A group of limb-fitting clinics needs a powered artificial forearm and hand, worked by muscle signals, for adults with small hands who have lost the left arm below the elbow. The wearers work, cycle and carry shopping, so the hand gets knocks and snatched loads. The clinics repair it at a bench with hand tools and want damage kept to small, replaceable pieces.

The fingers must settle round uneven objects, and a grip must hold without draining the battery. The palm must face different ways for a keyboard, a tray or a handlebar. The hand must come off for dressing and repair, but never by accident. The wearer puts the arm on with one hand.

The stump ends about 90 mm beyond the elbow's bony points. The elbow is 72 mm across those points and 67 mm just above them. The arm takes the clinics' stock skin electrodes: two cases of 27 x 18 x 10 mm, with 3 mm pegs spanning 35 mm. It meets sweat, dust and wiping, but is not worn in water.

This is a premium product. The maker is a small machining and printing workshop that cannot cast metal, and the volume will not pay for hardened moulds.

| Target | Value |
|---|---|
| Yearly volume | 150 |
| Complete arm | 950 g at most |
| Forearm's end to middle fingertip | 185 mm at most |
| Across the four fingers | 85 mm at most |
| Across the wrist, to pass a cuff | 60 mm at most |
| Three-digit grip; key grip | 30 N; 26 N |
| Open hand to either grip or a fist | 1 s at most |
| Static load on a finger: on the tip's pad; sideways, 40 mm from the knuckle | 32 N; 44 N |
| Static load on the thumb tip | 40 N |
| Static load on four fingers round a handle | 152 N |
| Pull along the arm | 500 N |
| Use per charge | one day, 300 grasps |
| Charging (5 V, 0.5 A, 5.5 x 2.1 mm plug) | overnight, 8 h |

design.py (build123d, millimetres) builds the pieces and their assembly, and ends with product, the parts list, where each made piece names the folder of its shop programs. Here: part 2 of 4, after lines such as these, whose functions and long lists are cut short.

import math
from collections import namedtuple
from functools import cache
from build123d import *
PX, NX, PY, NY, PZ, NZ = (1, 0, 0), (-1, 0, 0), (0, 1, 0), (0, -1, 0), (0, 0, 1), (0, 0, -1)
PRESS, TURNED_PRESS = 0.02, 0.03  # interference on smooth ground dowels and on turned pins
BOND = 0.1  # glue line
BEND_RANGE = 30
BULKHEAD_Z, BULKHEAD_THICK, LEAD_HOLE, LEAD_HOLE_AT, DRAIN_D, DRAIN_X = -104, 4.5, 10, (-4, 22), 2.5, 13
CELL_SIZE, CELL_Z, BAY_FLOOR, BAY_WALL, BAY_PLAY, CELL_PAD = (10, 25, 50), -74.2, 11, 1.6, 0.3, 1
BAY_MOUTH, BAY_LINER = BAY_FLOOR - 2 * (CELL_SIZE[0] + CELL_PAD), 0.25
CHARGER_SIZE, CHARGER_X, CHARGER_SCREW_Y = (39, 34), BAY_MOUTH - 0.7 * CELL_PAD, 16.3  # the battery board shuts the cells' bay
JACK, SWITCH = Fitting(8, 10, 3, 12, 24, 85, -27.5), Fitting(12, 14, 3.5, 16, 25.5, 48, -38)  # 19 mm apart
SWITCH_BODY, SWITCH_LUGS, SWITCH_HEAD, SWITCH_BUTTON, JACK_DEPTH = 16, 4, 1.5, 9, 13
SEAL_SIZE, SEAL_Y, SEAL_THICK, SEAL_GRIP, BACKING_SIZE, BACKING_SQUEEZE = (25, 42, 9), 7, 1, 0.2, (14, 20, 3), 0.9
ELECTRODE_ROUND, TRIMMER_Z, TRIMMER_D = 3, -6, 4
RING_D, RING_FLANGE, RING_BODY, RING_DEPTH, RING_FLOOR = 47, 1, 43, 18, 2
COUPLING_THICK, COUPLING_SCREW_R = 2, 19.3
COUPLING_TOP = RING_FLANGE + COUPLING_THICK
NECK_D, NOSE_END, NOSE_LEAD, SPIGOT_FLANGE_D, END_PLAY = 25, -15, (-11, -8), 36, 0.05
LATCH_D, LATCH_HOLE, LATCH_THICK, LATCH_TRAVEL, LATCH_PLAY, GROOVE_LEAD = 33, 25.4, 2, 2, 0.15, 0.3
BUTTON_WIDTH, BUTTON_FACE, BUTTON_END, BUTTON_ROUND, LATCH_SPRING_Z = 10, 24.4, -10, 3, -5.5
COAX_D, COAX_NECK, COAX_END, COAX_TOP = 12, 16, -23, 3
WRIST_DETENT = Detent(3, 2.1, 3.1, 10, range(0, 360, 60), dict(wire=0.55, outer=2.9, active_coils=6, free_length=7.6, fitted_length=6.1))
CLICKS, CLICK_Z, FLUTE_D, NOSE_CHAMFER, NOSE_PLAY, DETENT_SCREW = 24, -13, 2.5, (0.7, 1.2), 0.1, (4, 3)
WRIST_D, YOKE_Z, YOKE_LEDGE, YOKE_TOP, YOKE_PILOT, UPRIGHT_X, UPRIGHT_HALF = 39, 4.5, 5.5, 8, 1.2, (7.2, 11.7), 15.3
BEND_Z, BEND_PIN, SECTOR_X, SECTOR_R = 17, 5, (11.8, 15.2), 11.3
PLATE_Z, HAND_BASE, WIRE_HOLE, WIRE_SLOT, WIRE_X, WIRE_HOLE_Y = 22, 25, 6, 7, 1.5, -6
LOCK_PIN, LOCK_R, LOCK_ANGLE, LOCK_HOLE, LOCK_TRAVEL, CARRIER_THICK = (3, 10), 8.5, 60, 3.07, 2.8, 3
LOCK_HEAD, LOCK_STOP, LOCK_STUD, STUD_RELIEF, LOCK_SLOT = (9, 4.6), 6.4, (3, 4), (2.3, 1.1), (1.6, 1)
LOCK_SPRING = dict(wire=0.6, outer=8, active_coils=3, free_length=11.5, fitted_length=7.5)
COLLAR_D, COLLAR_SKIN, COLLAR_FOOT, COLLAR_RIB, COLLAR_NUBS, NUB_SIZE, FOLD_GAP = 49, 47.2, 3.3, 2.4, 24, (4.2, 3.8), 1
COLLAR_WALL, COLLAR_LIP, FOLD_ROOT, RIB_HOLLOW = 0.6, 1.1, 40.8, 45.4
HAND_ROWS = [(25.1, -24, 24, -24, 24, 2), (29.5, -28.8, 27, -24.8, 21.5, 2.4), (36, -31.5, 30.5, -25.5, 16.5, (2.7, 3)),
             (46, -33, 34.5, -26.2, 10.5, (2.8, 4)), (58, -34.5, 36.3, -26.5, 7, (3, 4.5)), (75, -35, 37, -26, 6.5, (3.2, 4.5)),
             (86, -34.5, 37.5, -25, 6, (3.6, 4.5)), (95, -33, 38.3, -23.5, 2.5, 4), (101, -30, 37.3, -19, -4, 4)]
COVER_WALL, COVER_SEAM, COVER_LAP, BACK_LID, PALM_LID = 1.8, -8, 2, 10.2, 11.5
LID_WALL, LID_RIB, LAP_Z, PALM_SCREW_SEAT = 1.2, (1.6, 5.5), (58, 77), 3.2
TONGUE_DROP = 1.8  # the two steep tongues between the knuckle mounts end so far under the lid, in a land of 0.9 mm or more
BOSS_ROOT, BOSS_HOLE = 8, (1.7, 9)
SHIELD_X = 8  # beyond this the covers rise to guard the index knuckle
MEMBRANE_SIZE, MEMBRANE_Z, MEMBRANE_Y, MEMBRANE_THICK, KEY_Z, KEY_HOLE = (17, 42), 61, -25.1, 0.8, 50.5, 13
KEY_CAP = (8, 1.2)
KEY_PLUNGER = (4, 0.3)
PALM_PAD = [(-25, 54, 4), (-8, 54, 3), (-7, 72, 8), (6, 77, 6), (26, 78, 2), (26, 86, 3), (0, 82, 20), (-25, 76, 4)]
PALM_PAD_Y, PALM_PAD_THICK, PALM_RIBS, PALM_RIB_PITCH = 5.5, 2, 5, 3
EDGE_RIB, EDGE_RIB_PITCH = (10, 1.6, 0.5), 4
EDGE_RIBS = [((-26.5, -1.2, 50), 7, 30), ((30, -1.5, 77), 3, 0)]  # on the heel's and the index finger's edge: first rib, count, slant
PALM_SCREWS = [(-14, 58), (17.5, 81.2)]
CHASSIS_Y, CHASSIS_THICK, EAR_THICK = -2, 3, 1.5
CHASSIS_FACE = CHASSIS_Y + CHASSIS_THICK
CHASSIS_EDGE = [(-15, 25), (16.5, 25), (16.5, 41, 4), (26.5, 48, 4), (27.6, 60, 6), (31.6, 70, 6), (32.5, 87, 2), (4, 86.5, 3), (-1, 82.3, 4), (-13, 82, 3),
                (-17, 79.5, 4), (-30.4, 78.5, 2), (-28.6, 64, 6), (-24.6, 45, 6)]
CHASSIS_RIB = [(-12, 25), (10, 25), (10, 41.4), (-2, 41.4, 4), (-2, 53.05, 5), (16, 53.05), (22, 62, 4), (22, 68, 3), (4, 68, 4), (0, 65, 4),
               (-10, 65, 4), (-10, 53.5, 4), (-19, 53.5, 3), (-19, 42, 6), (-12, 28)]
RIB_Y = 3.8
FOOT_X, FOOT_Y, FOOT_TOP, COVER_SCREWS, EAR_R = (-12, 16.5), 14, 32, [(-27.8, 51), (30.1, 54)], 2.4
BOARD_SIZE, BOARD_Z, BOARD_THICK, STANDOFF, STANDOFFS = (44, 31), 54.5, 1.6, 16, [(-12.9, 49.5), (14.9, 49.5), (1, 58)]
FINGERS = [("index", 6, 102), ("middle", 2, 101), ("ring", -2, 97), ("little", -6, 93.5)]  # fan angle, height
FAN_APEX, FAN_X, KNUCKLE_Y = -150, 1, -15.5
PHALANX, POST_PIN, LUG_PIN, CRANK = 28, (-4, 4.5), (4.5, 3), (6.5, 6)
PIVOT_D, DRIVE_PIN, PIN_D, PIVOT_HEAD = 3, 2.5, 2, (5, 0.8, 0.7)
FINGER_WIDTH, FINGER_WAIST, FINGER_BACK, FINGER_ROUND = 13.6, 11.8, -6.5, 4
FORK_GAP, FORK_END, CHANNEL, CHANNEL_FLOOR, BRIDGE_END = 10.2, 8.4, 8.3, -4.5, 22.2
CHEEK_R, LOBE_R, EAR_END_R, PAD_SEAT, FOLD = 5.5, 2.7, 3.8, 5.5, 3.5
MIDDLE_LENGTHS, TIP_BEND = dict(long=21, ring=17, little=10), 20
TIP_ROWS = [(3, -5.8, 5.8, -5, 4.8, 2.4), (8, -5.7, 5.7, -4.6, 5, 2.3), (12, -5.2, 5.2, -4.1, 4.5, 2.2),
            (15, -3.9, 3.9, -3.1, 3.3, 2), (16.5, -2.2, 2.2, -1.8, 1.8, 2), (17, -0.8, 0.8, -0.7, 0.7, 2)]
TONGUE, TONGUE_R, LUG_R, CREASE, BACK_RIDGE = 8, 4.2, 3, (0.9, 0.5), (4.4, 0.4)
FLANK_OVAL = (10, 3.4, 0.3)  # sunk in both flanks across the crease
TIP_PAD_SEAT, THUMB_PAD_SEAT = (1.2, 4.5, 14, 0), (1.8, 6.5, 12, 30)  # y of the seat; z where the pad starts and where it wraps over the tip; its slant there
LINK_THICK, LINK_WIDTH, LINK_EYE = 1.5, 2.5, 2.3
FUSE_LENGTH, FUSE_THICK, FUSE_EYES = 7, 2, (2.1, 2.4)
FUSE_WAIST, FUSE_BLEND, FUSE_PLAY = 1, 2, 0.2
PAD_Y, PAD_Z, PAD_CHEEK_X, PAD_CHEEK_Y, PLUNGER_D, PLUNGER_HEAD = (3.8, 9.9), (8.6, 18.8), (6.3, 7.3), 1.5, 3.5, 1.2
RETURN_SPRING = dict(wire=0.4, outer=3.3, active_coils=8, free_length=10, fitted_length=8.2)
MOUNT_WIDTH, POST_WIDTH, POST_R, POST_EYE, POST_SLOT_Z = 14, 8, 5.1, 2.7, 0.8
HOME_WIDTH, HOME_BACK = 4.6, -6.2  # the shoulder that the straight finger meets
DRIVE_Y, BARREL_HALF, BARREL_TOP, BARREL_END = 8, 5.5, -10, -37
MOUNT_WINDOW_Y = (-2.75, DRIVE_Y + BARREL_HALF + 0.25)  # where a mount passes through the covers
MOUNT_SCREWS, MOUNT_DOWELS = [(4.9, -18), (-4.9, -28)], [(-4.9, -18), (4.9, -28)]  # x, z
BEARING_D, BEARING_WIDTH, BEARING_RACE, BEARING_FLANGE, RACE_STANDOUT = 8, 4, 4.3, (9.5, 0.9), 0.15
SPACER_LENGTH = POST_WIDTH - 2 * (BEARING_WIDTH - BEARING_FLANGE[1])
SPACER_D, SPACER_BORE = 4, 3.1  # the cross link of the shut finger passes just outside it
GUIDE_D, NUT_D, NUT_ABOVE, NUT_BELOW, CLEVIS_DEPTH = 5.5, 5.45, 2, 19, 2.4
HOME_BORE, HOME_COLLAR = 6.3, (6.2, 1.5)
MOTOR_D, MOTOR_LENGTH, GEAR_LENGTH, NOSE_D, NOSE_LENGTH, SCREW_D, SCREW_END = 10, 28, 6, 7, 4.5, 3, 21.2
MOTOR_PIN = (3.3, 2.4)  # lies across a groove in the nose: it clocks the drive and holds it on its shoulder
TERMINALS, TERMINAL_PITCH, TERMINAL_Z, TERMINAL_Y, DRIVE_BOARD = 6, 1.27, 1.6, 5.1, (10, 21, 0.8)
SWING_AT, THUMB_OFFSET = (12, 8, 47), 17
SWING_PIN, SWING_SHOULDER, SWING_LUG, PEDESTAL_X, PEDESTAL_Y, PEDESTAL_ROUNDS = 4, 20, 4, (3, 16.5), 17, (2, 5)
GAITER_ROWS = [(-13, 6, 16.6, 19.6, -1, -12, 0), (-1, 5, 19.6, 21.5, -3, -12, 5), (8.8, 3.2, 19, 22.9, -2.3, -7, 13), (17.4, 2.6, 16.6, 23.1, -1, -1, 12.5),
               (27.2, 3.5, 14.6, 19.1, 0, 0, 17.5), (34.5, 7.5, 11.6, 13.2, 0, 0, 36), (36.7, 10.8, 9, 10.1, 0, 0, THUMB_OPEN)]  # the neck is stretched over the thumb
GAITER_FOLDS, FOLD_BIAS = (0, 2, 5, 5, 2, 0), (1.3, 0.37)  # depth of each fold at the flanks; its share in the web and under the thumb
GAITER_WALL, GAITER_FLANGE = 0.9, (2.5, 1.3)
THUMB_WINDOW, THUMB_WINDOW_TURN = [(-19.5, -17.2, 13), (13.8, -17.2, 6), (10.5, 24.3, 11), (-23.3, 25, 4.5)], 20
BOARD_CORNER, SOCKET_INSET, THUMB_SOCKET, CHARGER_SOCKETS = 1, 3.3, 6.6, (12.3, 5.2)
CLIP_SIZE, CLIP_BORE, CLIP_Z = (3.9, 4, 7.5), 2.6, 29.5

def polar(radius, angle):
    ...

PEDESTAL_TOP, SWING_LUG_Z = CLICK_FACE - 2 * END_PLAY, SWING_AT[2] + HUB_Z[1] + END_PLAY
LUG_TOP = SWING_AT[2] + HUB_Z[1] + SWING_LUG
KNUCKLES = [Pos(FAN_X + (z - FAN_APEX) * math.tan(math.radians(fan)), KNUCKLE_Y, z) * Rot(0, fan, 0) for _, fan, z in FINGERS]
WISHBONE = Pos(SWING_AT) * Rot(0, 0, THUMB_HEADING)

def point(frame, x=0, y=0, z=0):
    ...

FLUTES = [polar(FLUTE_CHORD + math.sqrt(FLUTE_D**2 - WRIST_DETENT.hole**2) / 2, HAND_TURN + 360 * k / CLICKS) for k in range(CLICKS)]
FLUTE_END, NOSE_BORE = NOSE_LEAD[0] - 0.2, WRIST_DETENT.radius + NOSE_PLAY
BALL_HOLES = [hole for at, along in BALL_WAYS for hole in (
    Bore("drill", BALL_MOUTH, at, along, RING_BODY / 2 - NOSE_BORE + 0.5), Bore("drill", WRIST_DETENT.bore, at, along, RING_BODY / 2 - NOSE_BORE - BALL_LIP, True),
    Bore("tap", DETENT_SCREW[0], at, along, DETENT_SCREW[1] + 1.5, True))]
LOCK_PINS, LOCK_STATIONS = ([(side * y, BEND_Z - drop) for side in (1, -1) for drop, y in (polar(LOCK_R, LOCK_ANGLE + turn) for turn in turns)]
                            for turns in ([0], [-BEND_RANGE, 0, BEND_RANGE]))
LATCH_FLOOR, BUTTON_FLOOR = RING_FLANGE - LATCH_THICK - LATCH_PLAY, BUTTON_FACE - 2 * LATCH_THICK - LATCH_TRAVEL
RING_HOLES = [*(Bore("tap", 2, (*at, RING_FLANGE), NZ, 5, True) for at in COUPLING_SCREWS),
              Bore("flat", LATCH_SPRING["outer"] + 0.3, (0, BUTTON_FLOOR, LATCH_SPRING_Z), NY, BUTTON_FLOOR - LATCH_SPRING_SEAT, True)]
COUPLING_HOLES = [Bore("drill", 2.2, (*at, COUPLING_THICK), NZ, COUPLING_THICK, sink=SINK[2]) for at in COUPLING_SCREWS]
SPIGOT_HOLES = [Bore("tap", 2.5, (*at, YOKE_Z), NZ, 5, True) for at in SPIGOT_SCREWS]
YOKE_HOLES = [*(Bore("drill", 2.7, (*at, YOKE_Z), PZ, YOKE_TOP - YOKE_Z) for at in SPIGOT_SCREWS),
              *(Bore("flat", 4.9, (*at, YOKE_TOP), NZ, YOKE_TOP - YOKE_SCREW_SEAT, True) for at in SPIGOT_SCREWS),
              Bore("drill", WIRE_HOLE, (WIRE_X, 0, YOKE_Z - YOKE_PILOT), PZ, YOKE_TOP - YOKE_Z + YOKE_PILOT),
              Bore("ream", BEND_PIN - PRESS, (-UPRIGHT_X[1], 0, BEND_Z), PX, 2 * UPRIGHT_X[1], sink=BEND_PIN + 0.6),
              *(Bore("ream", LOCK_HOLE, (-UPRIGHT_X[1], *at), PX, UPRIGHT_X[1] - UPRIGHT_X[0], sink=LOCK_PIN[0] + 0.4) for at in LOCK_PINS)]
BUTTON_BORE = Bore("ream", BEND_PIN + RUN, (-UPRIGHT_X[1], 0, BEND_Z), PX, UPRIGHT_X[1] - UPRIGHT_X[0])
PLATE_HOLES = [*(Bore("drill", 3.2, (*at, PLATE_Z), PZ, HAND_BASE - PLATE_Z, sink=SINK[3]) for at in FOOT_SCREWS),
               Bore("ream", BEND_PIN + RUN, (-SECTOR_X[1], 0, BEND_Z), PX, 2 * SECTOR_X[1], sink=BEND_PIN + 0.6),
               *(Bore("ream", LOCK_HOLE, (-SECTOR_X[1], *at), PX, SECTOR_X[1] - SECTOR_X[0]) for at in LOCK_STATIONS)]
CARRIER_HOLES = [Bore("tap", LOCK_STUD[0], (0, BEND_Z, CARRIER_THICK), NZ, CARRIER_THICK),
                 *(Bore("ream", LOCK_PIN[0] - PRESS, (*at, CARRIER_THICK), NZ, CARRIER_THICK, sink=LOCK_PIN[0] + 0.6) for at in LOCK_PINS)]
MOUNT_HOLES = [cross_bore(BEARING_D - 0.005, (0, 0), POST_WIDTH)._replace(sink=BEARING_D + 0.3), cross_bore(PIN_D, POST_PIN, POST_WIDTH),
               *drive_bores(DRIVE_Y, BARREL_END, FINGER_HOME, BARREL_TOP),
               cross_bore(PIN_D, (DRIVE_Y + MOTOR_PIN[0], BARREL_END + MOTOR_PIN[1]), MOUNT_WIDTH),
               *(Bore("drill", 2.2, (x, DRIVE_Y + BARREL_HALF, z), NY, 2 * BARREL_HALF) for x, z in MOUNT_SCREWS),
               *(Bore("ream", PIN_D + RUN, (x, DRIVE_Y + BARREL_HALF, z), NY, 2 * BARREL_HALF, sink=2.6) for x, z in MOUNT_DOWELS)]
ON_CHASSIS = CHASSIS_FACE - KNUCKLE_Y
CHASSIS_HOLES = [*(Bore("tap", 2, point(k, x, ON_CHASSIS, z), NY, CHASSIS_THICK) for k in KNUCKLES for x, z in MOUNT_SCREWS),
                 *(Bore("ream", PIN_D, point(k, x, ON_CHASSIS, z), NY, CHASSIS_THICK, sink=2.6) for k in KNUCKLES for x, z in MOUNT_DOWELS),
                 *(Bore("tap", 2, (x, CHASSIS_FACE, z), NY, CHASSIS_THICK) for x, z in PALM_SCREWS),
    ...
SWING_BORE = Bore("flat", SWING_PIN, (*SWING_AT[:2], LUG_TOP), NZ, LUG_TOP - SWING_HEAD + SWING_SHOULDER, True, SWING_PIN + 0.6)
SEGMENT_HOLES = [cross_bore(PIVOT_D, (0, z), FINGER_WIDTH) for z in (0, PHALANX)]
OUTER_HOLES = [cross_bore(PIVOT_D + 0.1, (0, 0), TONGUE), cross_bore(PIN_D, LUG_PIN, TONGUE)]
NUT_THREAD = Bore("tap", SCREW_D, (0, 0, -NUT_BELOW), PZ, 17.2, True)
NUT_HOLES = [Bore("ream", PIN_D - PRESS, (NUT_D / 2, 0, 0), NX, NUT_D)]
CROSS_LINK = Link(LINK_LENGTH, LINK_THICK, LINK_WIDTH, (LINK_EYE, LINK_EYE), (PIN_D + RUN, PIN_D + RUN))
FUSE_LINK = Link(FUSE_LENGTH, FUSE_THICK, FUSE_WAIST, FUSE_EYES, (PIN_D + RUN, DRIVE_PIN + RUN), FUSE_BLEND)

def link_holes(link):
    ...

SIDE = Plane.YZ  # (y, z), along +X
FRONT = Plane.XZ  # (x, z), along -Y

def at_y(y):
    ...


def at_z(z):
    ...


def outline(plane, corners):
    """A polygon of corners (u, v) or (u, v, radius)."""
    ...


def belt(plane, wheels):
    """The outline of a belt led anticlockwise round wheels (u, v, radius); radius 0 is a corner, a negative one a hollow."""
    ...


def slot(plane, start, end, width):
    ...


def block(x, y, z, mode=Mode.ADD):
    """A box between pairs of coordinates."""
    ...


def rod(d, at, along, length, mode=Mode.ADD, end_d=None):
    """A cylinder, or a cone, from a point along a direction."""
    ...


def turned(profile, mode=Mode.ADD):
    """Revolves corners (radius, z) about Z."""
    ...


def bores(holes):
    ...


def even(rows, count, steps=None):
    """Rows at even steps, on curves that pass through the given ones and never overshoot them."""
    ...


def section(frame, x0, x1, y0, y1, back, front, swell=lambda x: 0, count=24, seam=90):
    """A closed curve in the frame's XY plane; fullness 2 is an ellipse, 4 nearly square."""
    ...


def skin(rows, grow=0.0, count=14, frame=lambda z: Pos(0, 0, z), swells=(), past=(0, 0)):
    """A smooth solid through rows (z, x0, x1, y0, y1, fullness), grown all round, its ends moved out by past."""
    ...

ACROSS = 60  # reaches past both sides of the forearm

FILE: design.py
def make_electrode_pad():
    """Squeezed 30% between shell and electrode, it presses the contacts on the skin"""
    with BuildPart() as pad:
        with BuildSketch():
            RectangleRounded(*BACKING_SIZE[:2], ELECTRODE_ROUND)
            with Locations((0, -TRIMMER_Z)):
                Circle(TRIMMER_D / 2, mode=Mode.SUBTRACT)
        extrude(amount=BACKING_SIZE[2])
    return pad.part


def make_grommet():
    """Origin under its flange."""
    radius, bore = LEAD_HOLE / 2 + 0.5, 1.5
    with BuildPart() as grommet:
        turned([(bore, -BULKHEAD_THICK), (radius - 0.9, -BULKHEAD_THICK), (radius, 1.5 - BULKHEAD_THICK), (radius, 0), (radius + 0.8, 0), (radius + 0.8, 1.2, 0.6), (bore, 1.2)])
    return grommet.part


def make_cell():
    with BuildPart() as cell:
        Box(*CELL_SIZE)
        fillet(cell.edges().filter_by(Axis.Z), 2)
    return cell.part


def make_bay_liner():
    """Keeps the cells' pouches off the socket screw's head"""
    with BuildPart() as liner:
        with BuildSketch():
            RectangleRounded(BAY_FLOOR - BAY_MOUTH - CELL_PAD, CELL_SIZE[1], 2)
        extrude(amount=BAY_LINER)
    return liner.part


def make_cell_pad():
    with BuildPart() as pad:
        with BuildSketch():
            RectangleRounded(CELL_SIZE[2] - 2, CELL_SIZE[1] - 1, 2)
        extrude(amount=CELL_PAD)
    return pad.part


def make_battery_board():
    with BuildPart() as board:
        with BuildSketch():
            RectangleRounded(*CHARGER_SIZE, BOARD_CORNER)
            with GridLocations(2 * CHARGER_SCREW_Y, 0, 2, 1):
                Circle(1.1, mode=Mode.SUBTRACT)
        extrude(amount=BOARD_THICK)
    return board.part


def make_charging_port():
    """Takes a 5.5 x 2.1 barrel plug."""
    with BuildPart() as port:
        turned(solid_of([(3.25, -JACK_DEPTH), (3.25, -8), (JACK.thread / 2, -8), (JACK.thread / 2, 0), (JACK.flange / 2, 0), (JACK.flange / 2, 2)]))
        turned([(1, 1), (1, -7.5), (2.9, -7.5), (2.9, 2), (0, 2), (0, 1)], Mode.SUBTRACT)
    return port.part


def make_power_switch():
    """Its flush button is drawn with its case"""
    thread, flange, button = SWITCH.thread / 2, SWITCH.flange / 2, SWITCH_BUTTON / 2
    with BuildPart() as switch:
        turned(solid_of([(thread, -SWITCH_BODY), (thread, 0), (flange, 0), (flange, SWITCH_HEAD, 1)]))
        turned([(button, 0), (button + 0.3, 0), (button + 0.3, SWITCH_HEAD), (button, SWITCH_HEAD)], Mode.SUBTRACT)
        for y in (-2.5, 2.5):
            block((-1, 1), (y - 0.2, y + 0.2), (-SWITCH_BODY - SWITCH_LUGS, -SWITCH_BODY))
    return switch.part


def make_ring_nut(thread, outside):
    with BuildPart() as nut:
        with BuildSketch():
            Circle(outside / 2)
            Circle(thread / 2, mode=Mode.SUBTRACT)
            with PolarLocations(outside / 2, 12):
                Circle(0.6, mode=Mode.SUBTRACT)
        extrude(amount=2.5)
    return nut.part


# ---- Wrist
RING_OUTSIDE = [(RING_BODY / 2 - 0.8, -RING_DEPTH), (RING_BODY / 2, 0.8 - RING_DEPTH), (RING_BODY / 2, 0), (RING_D / 2, 0), (RING_D / 2, RING_FLANGE)]
RING_INSIDE = [(NECK_D / 2 + 0.4, RING_FLANGE), (NECK_D / 2 + 0.4, LATCH_FLOOR), (NECK_D / 2, LATCH_FLOOR - 0.4),
               (NECK_D / 2, NOSE_LEAD[1] - 0.3), (NOSE_BORE, NOSE_LEAD[0] - 0.1), (NOSE_BORE, RING_FLOOR - RING_DEPTH),
               (COAX_NECK / 2 + 0.1, RING_FLOOR - RING_DEPTH), (COAX_NECK / 2 + 0.1, -RING_DEPTH)]
RING_GROOVES, RING_GROOVE = (-10.1, -7.3), (0.8, 1.6)  # key the glue: z of each; depth, width
SPIGOT_R, GROOVE_R, GROOVE_Z = NECK_D / 2 - 0.05, LATCH_HOLE / 2 - LATCH_TRAVEL - LATCH_PLAY, (LATCH_FLOOR - LATCH_PLAY, RING_FLANGE + 0.3)
SPIGOT_OUTSIDE = [(WRIST_DETENT.radius - NOSE_CHAMFER[0], NOSE_END), (WRIST_DETENT.radius, NOSE_END + NOSE_CHAMFER[1]), (WRIST_DETENT.radius, NOSE_LEAD[0]),
                  (SPIGOT_R, NOSE_LEAD[1]), (SPIGOT_R, COUPLING_TOP + END_PLAY), (SPIGOT_FLANGE_D / 2, COUPLING_TOP + END_PLAY), (SPIGOT_FLANGE_D / 2, YOKE_Z)]


def latch_outline(plane, start, end, reach, play=0.0):
    """The latch's ring, drawn out between two places of its centre, and the tongue that leads to its button."""
    with BuildSketch(plane) as sketch:
        with Locations((0, (start + end) / 2)):
            if end > start:
                SlotCenterToCenter(end - start, LATCH_D + 2 * play, rotation=90)
            else:
                Circle(LATCH_D / 2)
        Rectangle(BUTTON_WIDTH + 2 * play, reach, align=(Align.CENTER, Align.MIN))
        fillet([v for v in sketch.vertices() if LATCH_D / 4 < v.Y < reach - 0.1], 1.5)
    return sketch.sketch


def button_recess(play):
    with BuildSketch(at_y(BUTTON_FLOOR)) as sketch:
        with Locations((0, BUTTON_END - 0.3)):
            RectangleRounded(BUTTON_WIDTH + 2 * play, -2 * BUTTON_END, BUTTON_ROUND, align=(Align.CENTER, Align.MIN))
    return sketch.sketch


def make_lamination_ring():
    with BuildPart() as ring:
        turned(RING_OUTSIDE + RING_INSIDE)
        for z in RING_GROOVES:
            root, top = RING_BODY / 2 - RING_GROOVE[0], z + RING_GROOVE[1]
            turned([(root, z), (RING_D, z), (RING_D, top), (root, top)], Mode.SUBTRACT)
        end = LATCH_TRAVEL / 2 - LATCH_PLAY
        extrude(latch_outline(at_z(LATCH_FLOOR), -end, end, RING_D, LATCH_PLAY), 2 * LATCH_THICK, mode=Mode.SUBTRACT)
        extrude(button_recess(LATCH_PLAY), -10, mode=Mode.SUBTRACT)
        bores(RING_HOLES + BALL_HOLES)
    return ring.part


def make_release_latch():
    """Origin on the wrist's axis, under the coupling plate; the tongue is bent down as the button."""
    knee, inner = BUTTON_FACE - 2 * LATCH_THICK, BUTTON_FACE - LATCH_THICK
    with BuildPart() as latch:
        extrude(latch_outline(Plane.XY, LATCH_TRAVEL / 2, LATCH_TRAVEL / 2, knee), -LATCH_THICK)
        extrude(outline(SIDE, [(knee - 1, 0), (BUTTON_FACE, 0, 2 * LATCH_THICK), (BUTTON_FACE, BUTTON_END - RING_FLANGE), (inner, BUTTON_END - RING_FLANGE),
                               (inner, -LATCH_THICK, LATCH_THICK), (knee - 1, -LATCH_THICK)]), BUTTON_WIDTH / 2, both=True)
        fillet(latch.edges().filter_by(Axis.Y).group_by(Axis.Z)[0], BUTTON_ROUND)
        rod(LATCH_HOLE, (0, LATCH_TRAVEL, 0), NZ, LATCH_THICK, Mode.SUBTRACT)
    return latch.part


def make_coupling_plate():
    with BuildPart() as plate:
        with BuildSketch():
            Circle(RING_D / 2)
            Circle(LATCH_HOLE / 2, mode=Mode.SUBTRACT)
        extrude(amount=COUPLING_THICK)
        bores(COUPLING_HOLES)
    return plate.part


def make_coupling_spigot():
    """Its cone cams the latch aside as the hand is pushed on; the detent balls run in the flutes of its hardened nose."""
    low, high = GROOVE_Z
    with BuildPart() as spigot:
        turned([(COAX_D / 2, NOSE_END), *SPIGOT_OUTSIDE, (COAX_D / 2, YOKE_Z)])
        turned([(GROOVE_R, low), (SPIGOT_R - GROOVE_LEAD, low), (SPIGOT_R + GROOVE_LEAD, low - 2 * GROOVE_LEAD), (SPIGOT_R + GROOVE_LEAD, high), (GROOVE_R, high)], Mode.SUBTRACT)
        with BuildSketch(at_z(NOSE_END)):
            with Locations(*FLUTES):
                Circle(FLUTE_D / 2)
        extrude(amount=FLUTE_END - NOSE_END, mode=Mode.SUBTRACT)
        bores(SPIGOT_HOLES)
    return spigot.part


def upright_outline():
    """The wrist plate meets its shoulders at the ends of the bend."""
    bend = math.radians(BEND_RANGE)
    shoulder = BEND_Z + (PLATE_Z - BEND_Z - UPRIGHT_HALF * math.sin(bend)) / math.cos(bend)
    return belt(SIDE, [(UPRIGHT_HALF, YOKE_TOP, 0), (UPRIGHT_HALF, shoulder, 0), (0, BEND_Z, PLATE_Z - BEND_Z - 0.5),
                       (-UPRIGHT_HALF, shoulder, 0), (-UPRIGHT_HALF, YOKE_TOP, 0)])


def make_wrist_yoke():
    inner, outer = UPRIGHT_X
    with BuildPart() as yoke:
        extrude(upright_outline(), outer, both=True)
        block((-inner, inner), (-WRIST_D, WRIST_D), (YOKE_TOP, PLATE_Z), Mode.SUBTRACT)
        block((-outer, outer), (-UPRIGHT_HALF, UPRIGHT_HALF), (YOKE_Z, YOKE_TOP))
        rod(WRIST_D, (0, 0, YOKE_Z), PZ, YOKE_LEDGE - YOKE_Z)  # overhangs the collar's lower lip
        rod(COAX_D - 0.1, (0, 0, YOKE_Z), NZ, YOKE_PILOT)
        bores([*YOKE_HOLES, BUTTON_BORE])
    return yoke.part


def make_lead_bush():
    """Keeps the wrist's lead off the yoke's edge"""
    outer, long = WIRE_HOLE / 2 - BOND, YOKE_TOP - YOKE_Z + YOKE_PILOT
    with BuildPart() as bush:
        turned([(outer - 0.9, -long), (outer, -long), (outer, 0), (outer + 1.2, 0), (outer + 1.2, 1.2), (outer - 0.9, 1.2, 1)])
    return bush.part


LIP_SEAT = HAND_BASE - COLLAR_LIP - 0.1


def sector_outline():
    return belt(SIDE, [(SECTOR_R, PLATE_Z, 0), (-SECTOR_R, PLATE_Z, 0), (0, BEND_Z, SECTOR_R)])


def make_wrist_plate():
    with BuildPart() as plate:
        extrude(sector_outline(), SECTOR_X[1], both=True)
        block((-SECTOR_X[0], SECTOR_X[0]), (-WRIST_D, WRIST_D), (0, PLATE_Z), Mode.SUBTRACT)
        rod(WRIST_D, (0, 0, PLATE_Z), PZ, LIP_SEAT - PLATE_Z)  # the collar's upper lip hooks over this rim
        rod(SPIGOT_FLANGE_D, (0, 0, PLATE_Z), PZ, HAND_BASE - PLATE_Z)
        extrude(slot(at_z(PLATE_Z), (WIRE_X - 2, WIRE_HOLE_Y), (WIRE_X + 2, WIRE_HOLE_Y), WIRE_SLOT), HAND_BASE - PLATE_Z, mode=Mode.SUBTRACT)
        bores(PLATE_HOLES)
    return plate.part


def make_lock_carrier():
    """Carries the two lock pins, which stay guided in the yoke's upright. In the flat: X and Y are the wrist's Y and Z."""
    with BuildPart() as carrier:
        extrude(belt(Plane.XY, [(*LOCK_PINS[0], LOCK_PIN[0]), (0, BEND_Z, 4), (*LOCK_PINS[1], LOCK_PIN[0])]), CARRIER_THICK)
        bores(CARRIER_HOLES)
    return carrier.part


STUD_R, STEM_R, STEM_END = LOCK_STUD[0] / 2, BEND_PIN / 2 - 0.01, SECTOR_X[1] - UPRIGHT_X[0]
HEAD_START = STEM_END + LOCK_SPRING["fitted_length"]

LOCK_PROFILE = [(STUD_R - 0.35, -LOCK_STUD[1]), (STUD_R, 0.35 - LOCK_STUD[1]), (STUD_R, 0), (STEM_R - 0.3, 0), (STEM_R, 0.3), (STEM_R, STEM_END + LOCK_TRAVEL),
                (LOCK_STOP / 2, STEM_END + LOCK_TRAVEL), (LOCK_STOP / 2, HEAD_START), (LOCK_HEAD[0] / 2, HEAD_START), (LOCK_HEAD[0] / 2, HEAD_START + LOCK_HEAD[1])]


def make_lock_button():
    """Stands out of the collar on the bend's axis, and is the pivot on that side. Origin on the carrier's face"""
    (relief, long), (wide, deep), top = STUD_RELIEF, LOCK_SLOT, LOCK_PROFILE[-1][1]
    with BuildPart() as button:
        turned(solid_of(LOCK_PROFILE))
        turned([(relief / 2, -long), (STEM_R, -long), (STEM_R, 0), (relief / 2, 0)], Mode.SUBTRACT)
        fillet(button.edges().filter_by(GeomType.CIRCLE).sort_by(Axis.Z)[-1], deep)
        block((-wide / 2, wide / 2), (-LOCK_HEAD[0], LOCK_HEAD[0]), (top - deep, top), Mode.SUBTRACT)
    return button.part


ROW_HEIGHT = (HAND_BASE - COLLAR_FOOT - 2 * COLLAR_RIB - 3 * FOLD_GAP) / 2
NUB_ROWS = [(COLLAR_FOOT + HAND_BASE + side * (ROW_HEIGHT + FOLD_GAP)) / 2 for side in (-1, 1)]


def bellows(inset):
    """The collar's outline from foot to top, or its inside: two ribs and two rows, with a deep fold between each two."""
    rib = RIB_HOLLOW + 2 * inset if inset else COLLAR_D
    crests = [(COLLAR_FOOT + COLLAR_RIB / 2, COLLAR_RIB, rib, 1), *((z, ROW_HEIGHT, COLLAR_SKIN, 1.5) for z in NUB_ROWS),
              (HAND_BASE - COLLAR_RIB / 2, COLLAR_RIB, rib, 1)]
    root, root_round, corners = FOLD_ROOT / 2 - inset, 0.45 * FOLD_GAP + inset, []
    for z, high, d, radius in crests:
        low, top, crest = z - high / 2 + inset, z + high / 2 - inset, d / 2 - inset
        corners += [(root, low, root_round), (crest, low, radius - inset), (crest, top, radius - inset), (root, top, root_round)]
    return corners[1:-1]


LIP_R, LIP_END = SPIGOT_FLANGE_D / 2 - 0.4, WRIST_D / 2  # each lip is stretched into its groove
COLLAR_INSIDE = [(LIP_R, COLLAR_FOOT), (LIP_R, COLLAR_FOOT + COLLAR_LIP), (LIP_END, COLLAR_FOOT + COLLAR_LIP), (LIP_END + 1, COLLAR_FOOT + COLLAR_WALL), *bellows(COLLAR_WALL),
                 (LIP_END + 1, HAND_BASE - COLLAR_WALL), (LIP_END, HAND_BASE - COLLAR_LIP), (LIP_R, HAND_BASE - COLLAR_LIP), (LIP_R, HAND_BASE)]


def make_wrist_collar():
    """A soft bellows: 40 mm of wall lie between its lips, which the full bend draws 29 mm apart."""
    sunk = COLLAR_SKIN / 2 - 0.2
    with BuildPart() as nub:
        with BuildSketch(SIDE.offset(sunk)):
            Rectangle(*NUB_SIZE)
        extrude(amount=COLLAR_D / 2 - sunk, taper=35)
    with BuildPart() as collar:
        turned(bellows(0) + COLLAR_INSIDE[::-1])
        with Locations(*((0, 0, z) for z in NUB_ROWS)):
            with PolarLocations(0, COLLAR_NUBS - 3, 180 + 720 / COLLAR_NUBS, 360 * (COLLAR_NUBS - 3) / COLLAR_NUBS):
                add(nub.part)
        eyelet = (1 - FOLD_ROOT / 2, 0, BEND_Z)  # round the lock button
        rod(LOCK_HEAD[0] + 0.3 + 2 * COLLAR_WALL, eyelet, NX, (COLLAR_D - FOLD_ROOT) / 2 + 0.5)
        rod(LOCK_HEAD[0] + 0.3, eyelet, NX, COLLAR_D, Mode.SUBTRACT)
    return collar.part


def make_coaxial_plug():
    floor = RING_FLOOR - RING_DEPTH
    with BuildPart() as plug:
        turned([(0, COAX_END), (COAX_NECK / 2, COAX_END), (COAX_NECK / 2, floor), (10, floor), (10, floor + 0.8), (3, floor + 0.8), (3, -1), (2.5, -0.5), (0, -0.5)])
    return plug.part


def make_coaxial_socket():
    with BuildPart() as socket:
        turned([(3.03, NOSE_END), (COAX_D / 2 - 0.03, NOSE_END), (COAX_D / 2 - 0.03, COAX_TOP), (0, COAX_TOP), (0, 0), (3.03, 0)])
    return socket.part


# ---- Palm
def make_chassis():
    x, y, _ = SWING_AT
    with BuildPart() as chassis:
        extrude(outline(at_y(CHASSIS_FACE), CHASSIS_EDGE), CHASSIS_THICK)
        extrude(outline(at_y(RIB_Y), CHASSIS_RIB), RIB_Y - CHASSIS_FACE)
        for ear_x, ear_z in COVER_SCREWS:
            extrude(belt(at_y(CHASSIS_Y), [(ear_x * 0.78, ear_z, 2.3 * EAR_R), (ear_x, ear_z, EAR_R)]), -EAR_THICK)
            rod(7, (ear_x, CHASSIS_Y + EAR_THICK, ear_z), PY, CHASSIS_THICK, Mode.SUBTRACT)
        block(FOOT_X, (CHASSIS_FACE, FOOT_Y), (HAND_BASE, FOOT_TOP))
        block(PEDESTAL_X, (CHASSIS_FACE, FOOT_Y), (HAND_BASE, PEDESTAL_TOP))
        fillet(chassis.edges().filter_by(Axis.Y).sort_by_distance((PEDESTAL_X[0], y, FOOT_TOP))[0], 3.2)
        block(PEDESTAL_X, (FOOT_Y, PEDESTAL_Y), (HAND_BASE, PEDESTAL_TOP))
        for corner, radius in zip(PEDESTAL_X, PEDESTAL_ROUNDS):
            fillet(chassis.edges().filter_by(Axis.Z).sort_by_distance((corner, PEDESTAL_Y, FOOT_TOP))[0], radius)
        block((x - SWING_LUG, x + SWING_LUG), (CHASSIS_FACE, y + SWING_LUG), (SWING_LUG_Z, LUG_TOP))
        bores([*CHASSIS_HOLES, SWING_BORE])
    return chassis.part


@cache
def hand_skin(grow=0.0, past=0):
    return skin(HAND_ROWS, grow, 20, past=(past, past))


def under_knuckles(drop, shield=False):
    """The front view of all that lies so far below the four knuckles."""
    steps = [point(k, x, 0, -drop)[::2] for k in KNUCKLES for x in (MOUNT_WIDTH / 2 + 0.4, -MOUNT_WIDTH / 2 - 0.4)]
    if shield:
        steps[:1] = [point(KNUCKLES[0], SHIELD_X, 0, z)[::2] for z in (10, -drop)]
    return outline(FRONT, [(45, 0), (45, steps[0][1]), *steps, (-45, steps[-1][1]), (-45, 0)])


def cover_room(drop):
    with BuildPart() as room:
        add(hand_skin(-COVER_WALL, 1))
        extrude(Pos(LID_WALL, 0, 0) * under_knuckles(drop + LID_WALL), ACROSS, both=True, mode=Mode.INTERSECT)
    return room.part


def mount_windows():
    half = MOUNT_WIDTH / 2 + 0.25
    with Locations(*KNUCKLES):
        block((-half, half), MOUNT_WINDOW_Y, (BARREL_TOP - 5, BARREL_TOP + 5), Mode.SUBTRACT)


def seam_side(play):
    """All on the back's side of the covers' lapped seam."""
    with BuildPart() as side:
        add(hand_skin(play - COVER_WALL / 2, 2))
        block((-ACROSS, ACROSS), (-ACROSS, COVER_SEAM + COVER_LAP + play), (LAP_Z[0] - play, LAP_Z[1] + play), Mode.INTERSECT)
        block((-ACROSS, ACROSS), (-ACROSS, COVER_SEAM + play), (0, 2 * ACROSS))
    return side.part


def make_back_cover():
    wide, long = MEMBRANE_SIZE
    ends = (0, MEMBRANE_Z - (long - wide) / 2), (0, MEMBRANE_Z + (long - wide) / 2)
    with BuildPart() as room:
        add(cover_room(BACK_LID))
        extrude(slot(at_y(MEMBRANE_Y + 1.2), *ends, wide + 3), 5, mode=Mode.SUBTRACT)
        for (_, left, _), (_, right, z) in zip(FINGERS, FINGERS[1:]):  # ribs under the tongues between the knuckle mounts
            with Locations(Pos(FAN_X, KNUCKLE_Y, FAN_APEX) * Rot(0, (left + right) / 2, 0) * Pos(0, 0, z - FAN_APEX - BACK_LID)):
                Box(LID_RIB[0], ACROSS, 2 * LID_RIB[1], mode=Mode.SUBTRACT)
        for x, z in COVER_SCREWS:  # each screw boss grows out of the back and the side wall
            extrude(belt(at_y(COVER_SEAM - 0.5), [(x, z, EAR_R), (x + math.copysign(BOSS_ROOT, x), z, BOSS_ROOT / 2)]), ACROSS, mode=Mode.SUBTRACT)
    with BuildPart() as cover:
        add(hand_skin())
        extrude(under_knuckles(BACK_LID, True), ACROSS, both=True, mode=Mode.INTERSECT)
        add(room.part, mode=Mode.SUBTRACT)
        add(seam_side(-0.1), mode=Mode.INTERSECT)
        mount_windows()
        with Locations(*KNUCKLES[1:3]):
            block((-MOUNT_WIDTH, 0), MOUNT_WINDOW_Y, (-BACK_LID - TONGUE_DROP, 0), Mode.SUBTRACT)
        for x, z in COVER_SCREWS:
            rod(2 * EAR_R, (x, CHASSIS_Y, z), NY, CHASSIS_Y - COVER_SEAM + 0.5)
            rod(BOSS_HOLE[0], (x, CHASSIS_Y, z), NY, BOSS_HOLE[1], Mode.SUBTRACT)
        extrude(slot(at_y(MEMBRANE_Y), *ends, wide + 0.5), 5, mode=Mode.SUBTRACT)
        rod(KEY_HOLE, (0, MEMBRANE_Y, KEY_Z), PY, 3, Mode.SUBTRACT)
    return cover.part


@cache
def gaiter_net(steps=8, count=16):
    """Rings of points in the middle of the gaiter's wall."""
    fine, (web, under), net = 8 * steps, FOLD_BIAS, []
    rows = even(GAITER_ROWS, fine * len(GAITER_FOLDS) + 1, [1] * len(GAITER_FOLDS))
    for n, depth in enumerate(GAITER_FOLDS):
        for k in range(0, steps + (n == len(GAITER_FOLDS) - 1), 1 if depth else 2):
            phase = 2 * math.pi * k / steps
            reach, z, wide, high, shift, turn, rise = rows[round(fine * (n + k / steps + 0.03 * math.sin(2 * phase)))]  # round crests and roots, steep flanks
            frame, ring = WISHBONE * Pos(shift, -reach, z) * Rot(0, 0, turn) * Rot(90 - rise, 0, 0), []
            for c, s in (polar(1, 180 + 360 * j / count) for j in range(count)):
                dip = depth * (1 - math.cos(phase)) / 2 * (1 + (web - under) / 2 * s + ((web + under) / 2 - 1) * s * s)
                full = (abs(c) ** 2.4 + abs(s) ** 2.4) ** (-1 / 2.4)
                ring.append((frame * Pos((wide - dip) * full * c, (high - dip) * full * s, 0)).position)
            net.append(ring)
    return net


def gaiter_skin(grow, past=0.0):
    net, wires = gaiter_net(), []
    for k, ring in enumerate(net):
        end, points = (k == len(net) - 1) - (k == 0), []
        square = (ring[1] - ring[0]).cross(ring[2] - ring[1]).normalized()
        for j, at in enumerate(ring):
            along = square if end else net[k + 1][j] - net[k - 1][j]
            points.append(at + (ring[(j + 1) % len(ring)] - ring[j - 1]).cross(along).normalized() * grow + square * past * end)
        wires.append(Wire([Edge.make_spline(points, periodic=True, parameters=list(range(len(ring) + 1)))]))
    return Solid.make_loft(wires)


def thumb_window(grow=0.0):
    corners = [(u + math.copysign(grow, u), z + math.copysign(grow, z), radius + grow) for u, z, radius in THUMB_WINDOW]
    return outline(Plane(WISHBONE * Rot(0, 0, -THUMB_WINDOW_TURN) * at_y(12).location), corners)


def make_palm_cover():
    with BuildPart() as room:
        add(cover_room(PALM_LID))
        block((-27, 28), (PALM_PAD_Y - 1.3, 12), (52, 90), Mode.SUBTRACT)
        for x, z in PALM_SCREWS:
            rod(7, (x, CHASSIS_FACE, z), PY, 20, Mode.SUBTRACT)
    with BuildPart() as ribs:
        for (x, y, z), count, slant in EDGE_RIBS:
            with BuildSketch(SIDE.offset(x)):
                with Locations(*((y, z + k * EDGE_RIB_PITCH) for k in range(count))):
                    SlotOverall(*EDGE_RIB[:2], rotation=slant)
            extrude(amount=math.copysign(20, x))
        add(hand_skin(EDGE_RIB[2]), mode=Mode.INTERSECT)
    with BuildPart() as cover:
        add(hand_skin())
        add(ribs.part)
        extrude(under_knuckles(PALM_LID, True), ACROSS, both=True, mode=Mode.INTERSECT)
        add(room.part, mode=Mode.SUBTRACT)
        add(seam_side(0.1), mode=Mode.SUBTRACT)
        mount_windows()
        extrude(thumb_window(), 35, mode=Mode.SUBTRACT)
        with BuildSketch(at_y(PALM_PAD_Y)):
            add(outline(Plane.XY, PALM_PAD))
            offset(amount=0.3)
        extrude(amount=-10, mode=Mode.SUBTRACT)
        for x, z in PALM_SCREWS:
            rod(2.4, (x, CHASSIS_FACE, z), PY, 20, Mode.SUBTRACT)
            rod(4.4, (x, PALM_SCREW_SEAT, z), PY, 20, Mode.SUBTRACT)
        x, z = MOUNT_SCREWS[0]
        rod(2.8, point(KNUCKLES[1], x, ON_CHASSIS, z), PY, 1, Mode.SUBTRACT)  # clears that screw's tip
    return cover.part


def gaiter_blank():
    """The gaiter's outside, with the flange that is bonded to the palm."""
    with BuildPart() as blank:
        add(hand_skin(GAITER_FLANGE[1]))
        extrude(thumb_window(GAITER_FLANGE[0]), 35, mode=Mode.INTERSECT)
        add(gaiter_skin(GAITER_WALL / 2))
        add(hand_skin(0.05), mode=Mode.SUBTRACT)
    return blank.part


def make_thumb_gaiter():
    """A bellows of 30 Shore A, whose folds open as the thumb swings: it pulls back with about 0.1 N m."""
    with BuildPart() as gaiter:
        add(gaiter_blank())
        add(gaiter_skin(-GAITER_WALL / 2, 0.1), mode=Mode.SUBTRACT)
    return gaiter.part


def palm_ribs():
    """The grooves across the heel of the palm pad."""
    return [((-22.5, 62 + k * PALM_RIB_PITCH), (-8.5 + 0.4 * k * k, 63 + k * (PALM_RIB_PITCH + 0.8))) for k in range(PALM_RIBS)]


def make_palm_pad():
    with BuildPart() as pad:
        extrude(outline(at_y(PALM_PAD_Y), PALM_PAD), -PALM_PAD_THICK)
        for x, z in PALM_SCREWS:
            rod(4.2, (x, PALM_PAD_Y, z), PY, PALM_PAD_THICK, Mode.SUBTRACT)
        for start, end in palm_ribs():
            extrude(slot(at_y(PALM_PAD_Y + PALM_PAD_THICK), start, end, 0.3), 0.3, mode=Mode.SUBTRACT)
    return pad.part


def make_switch_membrane():
    """A rubber key mat; origin on its bonded face."""
    (cap, high), key = KEY_CAP, KEY_Z - MEMBRANE_Z
    with BuildPart() as membrane:
        with BuildSketch():
            SlotOverall(MEMBRANE_SIZE[1], MEMBRANE_SIZE[0], rotation=90)
        extrude(amount=MEMBRANE_THICK)
        rod(cap, (0, key, 0), PZ, high)
        fillet(membrane.edges().sort_by(Axis.Z)[-1], 0.35)
        rod(KEY_PLUNGER[0], (0, key, 0), NZ, KEY_PLUNGER[1], end_d=KEY_PLUNGER[0] - 0.5)
    return membrane.part


def make_lead_clip():
    """Bridges the thumb's lead on the chassis' edge."""
    with BuildPart() as clip:
        Box(*CLIP_SIZE, align=(Align.MIN, Align.CENTER, Align.CENTER))
        fillet(clip.edges().filter_by(Axis.Y).group_by(Axis.X)[-1], 2.5)
        extrude(slot(FRONT, (-1, 0), (CLIP_BORE / 2, 0), CLIP_BORE), CLIP_SIZE[1], both=True, mode=Mode.SUBTRACT)
    return clip.part


def make_main_board():
    with BuildPart() as board:
        with BuildSketch():
            RectangleRounded(*BOARD_SIZE, BOARD_CORNER)
            with Locations(*((x, z - BOARD_Z) for x, z in STANDOFFS)):
                Circle(1.1, mode=Mode.SUBTRACT)
        extrude(amount=BOARD_THICK)
    return board.part


def make_drive_board():
    """Origin at the middle of its rear edge."""
    with BuildPart() as board:
        with BuildSketch():
            RectangleRounded(*DRIVE_BOARD[:2], BOARD_CORNER, align=(Align.CENTER, Align.MIN))
            with Locations((0, TERMINAL_Z)), GridLocations(TERMINAL_PITCH, 0, TERMINALS, 1):
                Circle(0.325, mode=Mode.SUBTRACT)
        extrude(amount=DRIVE_BOARD[2])
    return board.part


def make_thumb_board():
    """The fingers' board with its socket turned toward the wrist."""
    return make_drive_board()


# ---- Fingers
def make_knuckle_mount():
    back, palm = DRIVE_Y - BARREL_HALF, DRIVE_Y + BARREL_HALF
    with BuildPart() as mount:
        extrude(outline(SIDE, [(palm, BARREL_END), (palm, BARREL_TOP), (3.4, BARREL_TOP), (-2, -6.5), (-7.5, -6.5, 1), (-7.5, BARREL_TOP),
                               (-2.5, BARREL_TOP, 2), (back, -15, 2), (back, BARREL_END)]), MOUNT_WIDTH / 2, both=True)
        extrude(belt(SIDE, [(3.4, BARREL_TOP, 0), (6.4, -5, -3), (0, 0, POST_R), (*POST_PIN, POST_EYE), (-7.5, -7.5, 0), (-7.5, BARREL_TOP, 0)]),
                POST_WIDTH / 2, both=True)
        extrude(belt(SIDE, [(*POST_PIN, POST_EYE), (CHANNEL_FLOOR, FORK_END, 0), (HOME_BACK, FORK_END, 0)]), HOME_WIDTH / 2, both=True)
        block((-LINK_THICK / 2 - 0.15, LINK_THICK / 2 + 0.15), (-10, 10), (POST_SLOT_Z, 10), Mode.SUBTRACT)
        bores(MOUNT_HOLES)
    return mount.part


def segment_plan():
    """The first segment seen from the back, with its waist."""
    half = FINGER_WIDTH / 2
    flank = [(half, -10), (half, 7, 20), (FINGER_WAIST / 2 - 0.2, 15, 30), (half, 23, 20), (half, PHALANX + 10)]
    return outline(at_y(FINGER_BACK), flank + [(-x, *rest) for x, *rest in flank[::-1]])


def make_first_segment():
    with BuildPart() as segment:
        extrude(segment_plan(), -20)
        fillet([e for e in segment.edges().group_by(Axis.Y)[0] if abs(e.center().X) > 1], FINGER_ROUND)
        extrude(belt(SIDE, [(0, 0, CHEEK_R), (*CRANK, LOBE_R), (CRANK[0], CRANK[1] + FOLD, LOBE_R), (PAD_SEAT + 2.7, 14.9, -2.7),
                            (PAD_SEAT - 5, 19, 5), (0, PHALANX, EAR_END_R), (FINGER_BACK - 1, 22, 0), (FINGER_BACK - 1, 12, 0)]),
                FINGER_WIDTH, both=True, mode=Mode.INTERSECT)
        with BuildSketch(FRONT):
            with Locations((0, FORK_END)):
                RectangleRounded(FORK_GAP, 20, 2.6, align=(Align.CENTER, Align.MAX))
            with Locations((0, BRIDGE_END)):
                RectangleRounded(CHANNEL, 20, 2.6, align=(Align.CENTER, Align.MIN))
        extrude(amount=20, both=True, mode=Mode.SUBTRACT)
        block((-CHANNEL / 2, CHANNEL / 2), (CHANNEL_FLOOR, 20), (0, PHALANX), Mode.SUBTRACT)
        # The drive pin rests at the wrist end of this slot; a knock folds the finger along it.
        extrude(slot(SIDE, (CRANK[0], CRANK[1] + 0.02), (CRANK[0], CRANK[1] + FOLD), DRIVE_PIN + 0.1), FINGER_WIDTH, both=True, mode=Mode.SUBTRACT)
        bores(SEGMENT_HOLES)
        for hole in SEGMENT_HOLES:  # a pivot pin goes in from either side
            rod(hole.sink, (-FINGER_WIDTH / 2, *hole.at[1:]), PX, (hole.sink - hole.d) / 2, Mode.SUBTRACT, hole.d)
    return segment.part


def tip_frame(middle):
    return Pos(0, 0, middle) * Rot(-TIP_BEND, 0, 0)


def pad_room(frame, seat, gap=0.0):
    """The side view of a rubber pad's place: on the palm side, and right over the tip."""
    y, start, cap, slant = seat
    back = cap + (y + 15) * math.tan(math.radians(slant))
    return outline(Plane(frame * SIDE.location), [(15, start + gap), (y, start + gap), (y, cap, 2.5), (-15, back), (-15, 2 * cap + 2), (15, 2 * cap + 2)])


def outer_segment(middle):
    ease = 4  # the fixed bend runs this far each way
    radius = ease / math.tan(math.radians(TIP_BEND / 2))

    def frame(z):
        if z >= middle + ease:
            return tip_frame(middle) * Pos(0, 0, z - middle)
        turn = max(z - middle + ease, 0) / (2 * ease) * TIP_BEND
        return Pos(0, radius, min(z, middle - ease)) * Rot(-turn, 0, 0) * Pos(0, -radius, 0)

    rows = [(0.5, -6.5, 6.5, -5.6, 5.6, 2.6), (middle * 0.6, -6, 6, -5.3, 5.4, 2.5), (middle, -6.1, 6.1, -5.5, 4.7, 2.4),
            *((middle + z, *rest) for z, *rest in TIP_ROWS)]
    with BuildPart() as ridge:
        extrude(slot(FRONT, (0, 5), (0, middle + 9), BACK_RIDGE[0]), 10)
        add(skin(rows[:-2], BACK_RIDGE[1], 18, frame), mode=Mode.INTERSECT)
    with BuildPart() as ovals:
        with BuildSketch(Plane(frame(middle) * Pos(0, -1.2, 0) * SIDE.location)):
            SlotOverall(*FLANK_OVAL[:2], rotation=90)
        extrude(amount=FINGER_WIDTH, both=True)
        add(skin(rows[:-2], -FLANK_OVAL[2], 18, frame), mode=Mode.SUBTRACT)
    with BuildPart() as segment:
        add(skin(rows, count=22, frame=frame))
        add(ridge.part)
        add(ovals.part, mode=Mode.SUBTRACT)
        with BuildSketch(Plane(frame(middle))):  # the crease of the fixed outer joint
            Circle(FINGER_WIDTH)
            add(Face(section(Pos(), *(side - math.copysign(CREASE[1], side) for side in rows[2][1:5]), 2.4, 2.4)), mode=Mode.SUBTRACT)
        extrude(amount=CREASE[0] / 2, both=True, mode=Mode.SUBTRACT)
        for side in (1, -1):  # room for the first segment's ears
            extrude(belt(SIDE.offset(side * TONGUE / 2), [(10, -5, 0), (10, 9, 0), (0, 0, EAR_END_R + 0.5), (-9, -3, 0)]), side * 5, mode=Mode.SUBTRACT)
        extrude(belt(SIDE, [(0, 0, TONGUE_R), (*LUG_PIN, LUG_R), (2, 8, 0)]), TONGUE / 2, both=True)
        block((-LINK_THICK / 2 - 0.25, LINK_THICK / 2 + 0.25), (-0.5, 10), (-10, LUG_PIN[1] + LINK_EYE + 0.3), Mode.SUBTRACT)
        extrude(pad_room(tip_frame(middle), TIP_PAD_SEAT), FINGER_WIDTH, both=True, mode=Mode.SUBTRACT)
        bores(OUTER_HOLES)
    return segment.part


def make_long_outer_segment():
    return outer_segment(MIDDLE_LENGTHS["long"])


def make_ring_outer_segment():
    return outer_segment(MIDDLE_LENGTHS["ring"])


def make_little_outer_segment():
    return outer_segment(MIDDLE_LENGTHS["little"])


def rubber_pad(rows, seat):
    with BuildPart() as pad:
        add(skin(rows))
        extrude(pad_room(Pos(), seat, BOND), FINGER_WIDTH, both=True, mode=Mode.INTERSECT)
    return pad.part


def make_tip_pad():
    return rubber_pad(TIP_ROWS, TIP_PAD_SEAT)


SPRING_START = CRANK[1] + FUSE_EYES[1] + PLUNGER_HEAD


def make_finger_pad():
    """Fills the first segment's palm side and houses the return spring."""
    (back, palm), (start, end) = PAD_Y, PAD_Z
    half, eye = FUSE_THICK / 2 + FUSE_PLAY, FUSE_EYES[1] + FUSE_PLAY  # room for the fuse link's eye as the finger folds
    with BuildPart() as pad:
        extrude(outline(SIDE, [(PAD_SEAT + 0.05, 14.8), (palm - 2.4, 12.6), (palm, 12.6), (palm, end, 2.5), (PAD_SEAT + 0.05, end)]), PAD_CHEEK_X[0], both=True)
        for side in (1, -1):  # cheeks that lie in the segment's waist
            extrude(outline(SIDE.offset(side * PAD_CHEEK_X[0]), [(PAD_CHEEK_Y, 12.6, 3), (palm, 12.6), (palm, end, 2.5), (PAD_CHEEK_Y, end, 1.5)]),
                    side * (PAD_CHEEK_X[1] - PAD_CHEEK_X[0]))
        extrude(outline(Plane.XY, [(-PAD_CHEEK_X[1], 0), (PAD_CHEEK_X[1], 0), (PAD_CHEEK_X[1], palm, 3), (-PAD_CHEEK_X[1], palm, 3)]), end, mode=Mode.INTERSECT)
        extrude(outline(SIDE, [(back, start), (palm, start, 1.2), (palm, end, 2.5), (back, end)]), CHANNEL / 2 - 0.05, both=True)
        rod(PLUNGER_D + 0.25, (0, CRANK[0], start), PZ, SPRING_START + RETURN_SPRING["fitted_length"] - start, Mode.SUBTRACT)
        block((-half, half), (0, CRANK[0] + eye), (start, CRANK[1] + FOLD + eye), Mode.SUBTRACT)
        extrude(slot(SIDE, CRANK, (CRANK[0], CRANK[1] + FOLD + 0.2), DRIVE_PIN + 0.3), FINGER_WIDTH, both=True, mode=Mode.SUBTRACT)  # the drive pin's way as the finger folds
    return pad.part


PLUNGER_PROFILE = [(0.8, PLUNGER_HEAD + 2.5), (1.1, PLUNGER_HEAD + 2.2), (1.1, PLUNGER_HEAD), (PLUNGER_D / 2, PLUNGER_HEAD), (PLUNGER_D / 2, 0)]
JOURNAL_R, PIVOT_R = PIVOT_D / 2, (PIVOT_D + TURNED_PRESS) / 2  # tight only in the cheek under its head
PIVOT_PROFILE = [(JOURNAL_R - 0.3, -FINGER_WIDTH), (JOURNAL_R, 0.5 - FINGER_WIDTH), (JOURNAL_R, -1.8), (PIVOT_R, -1.7), (PIVOT_R, 0),
                 (PIVOT_HEAD[0] / 2, 0), (PIVOT_HEAD[0] / 2, PIVOT_HEAD[1])]
HOME_R, HOME_FACE = HOME_COLLAR[0] / 2, HOME_COLLAR[1] - NUT_BELOW
NUT_PROFILE = [(HOME_R - 0.3, -NUT_BELOW), (HOME_R, 0.3 - NUT_BELOW), (HOME_R, HOME_FACE), (NUT_D / 2, HOME_FACE), (NUT_D / 2, NUT_ABOVE - 0.3), (NUT_D / 2 - 0.3, NUT_ABOVE)]


def solid_of(profile):
    """Closes a turned outline on the axis."""
    return [(0, profile[0][1]), *profile, (0, profile[-1][1])]


def make_spring_plunger():
    with BuildPart() as plunger:
        turned(solid_of(PLUNGER_PROFILE))
    return plunger.part


def make_pivot_pin():
    with BuildPart() as pin:
        turned(solid_of(PIVOT_PROFILE))
        fillet(pin.edges().filter_by(GeomType.CIRCLE).sort_by(Axis.Z)[-1], PIVOT_HEAD[2])
    return pin.part


def make_bearing_spacer():
    """Touches the inner rings alone. The press's pilot centres it as the second bearing goes in, and the rings then pinch it"""
    with BuildPart() as spacer:
        rod(SPACER_D, (0, 0, 0), PZ, SPACER_LENGTH)
        rod(SPACER_BORE, (0, 0, 0), PZ, SPACER_LENGTH, Mode.SUBTRACT)
    return spacer.part


def make_drive_nut():
    """Origin on the clevis pin."""
    with BuildPart() as nut:
        turned(solid_of(NUT_PROFILE))
        block((-FUSE_THICK / 2 - 0.1, FUSE_THICK / 2 + 0.1), (-NUT_D, NUT_D), (-CLEVIS_DEPTH, NUT_ABOVE), Mode.SUBTRACT)
        bores([NUT_THREAD, *NUT_HOLES])
    return nut.part


def flat_link(link):
    with BuildPart() as part:
        with BuildSketch() as sketch:
            Rectangle(link.length, link.waist, align=(Align.MIN, Align.CENTER))
            for x, radius in zip((0, link.length), link.eyes):
                with Locations((x, 0)):
                    Circle(radius)
            fillet([v for v in sketch.vertices() if abs(abs(v.Y) - link.waist / 2) < 0.01], link.blend)
        extrude(amount=link.thick)
        bores(link_holes(link))
    return part.part

def make_cross_link():
    return flat_link(CROSS_LINK)


def make_fuse_link():
    return flat_link(FUSE_LINK)


def make_drive(inset):
    """Motor, encoder and planetary gearhead with its thrust bearings; origin on the shoulder behind the nose."""
    radius, nose, board = MOTOR_D / 2, NOSE_D / 2 - 0.01, inset - MOTOR_LENGTH
    with BuildPart() as drive:
        turned([(0, -MOTOR_LENGTH), (radius, -MOTOR_LENGTH), (radius, -GEAR_LENGTH - 0.3), (radius - 0.3, -GEAR_LENGTH), (radius, 0.3 - GEAR_LENGTH),
                (radius, 0), (nose, 0), (nose, NOSE_LENGTH - 0.3), (nose - 0.3, NOSE_LENGTH), (SCREW_D / 2 + 0.02, NOSE_LENGTH), (SCREW_D / 2 + 0.02, -2), (0, -2)])
        rod(PIN_D, (-radius, *MOTOR_PIN), PX, MOTOR_D, Mode.SUBTRACT)
        block((-4, 4), (-TERMINAL_Y, 0), (board + TERMINAL_Z - 0.6, board + TERMINAL_Z + 0.6))
        for k in range(TERMINALS):
            rod(0.5, ((k - (TERMINALS - 1) / 2) * TERMINAL_PITCH, -TERMINAL_Y, board + TERMINAL_Z), NY, DRIVE_BOARD[2])
    return drive.part


def make_lead_screw():
    with BuildPart() as screw:
        turned([(0, -1.98), (SCREW_D / 2, -1.98), (SCREW_D / 2, SCREW_END - 0.3), (SCREW_D / 2 - 0.3, SCREW_END), (0, SCREW_END)])
    return screw.part


def make_bearing_outer():
    """Origin under the flange."""
    (flange, thick), race = BEARING_FLANGE, BEARING_RACE / 2 + 0.02
    with BuildPart() as ring:
        turned([(race, thick), (flange / 2, thick), (flange / 2, 0), (BEARING_D / 2, 0), (BEARING_D / 2, thick - BEARING_WIDTH), (race, thick - BEARING_WIDTH)])
    return ring.part


def make_bearing_inner():
    """Stands out of the flange, so that the finger's cheek bears on this ring alone."""
    face = (0, 0, BEARING_FLANGE[1] + RACE_STANDOUT)
    with BuildPart() as ring:
        rod(BEARING_RACE, face, NZ, BEARING_WIDTH + RACE_STANDOUT)
        rod(PIVOT_D, face, NZ, BEARING_WIDTH + RACE_STANDOUT, Mode.SUBTRACT)
    return ring.part
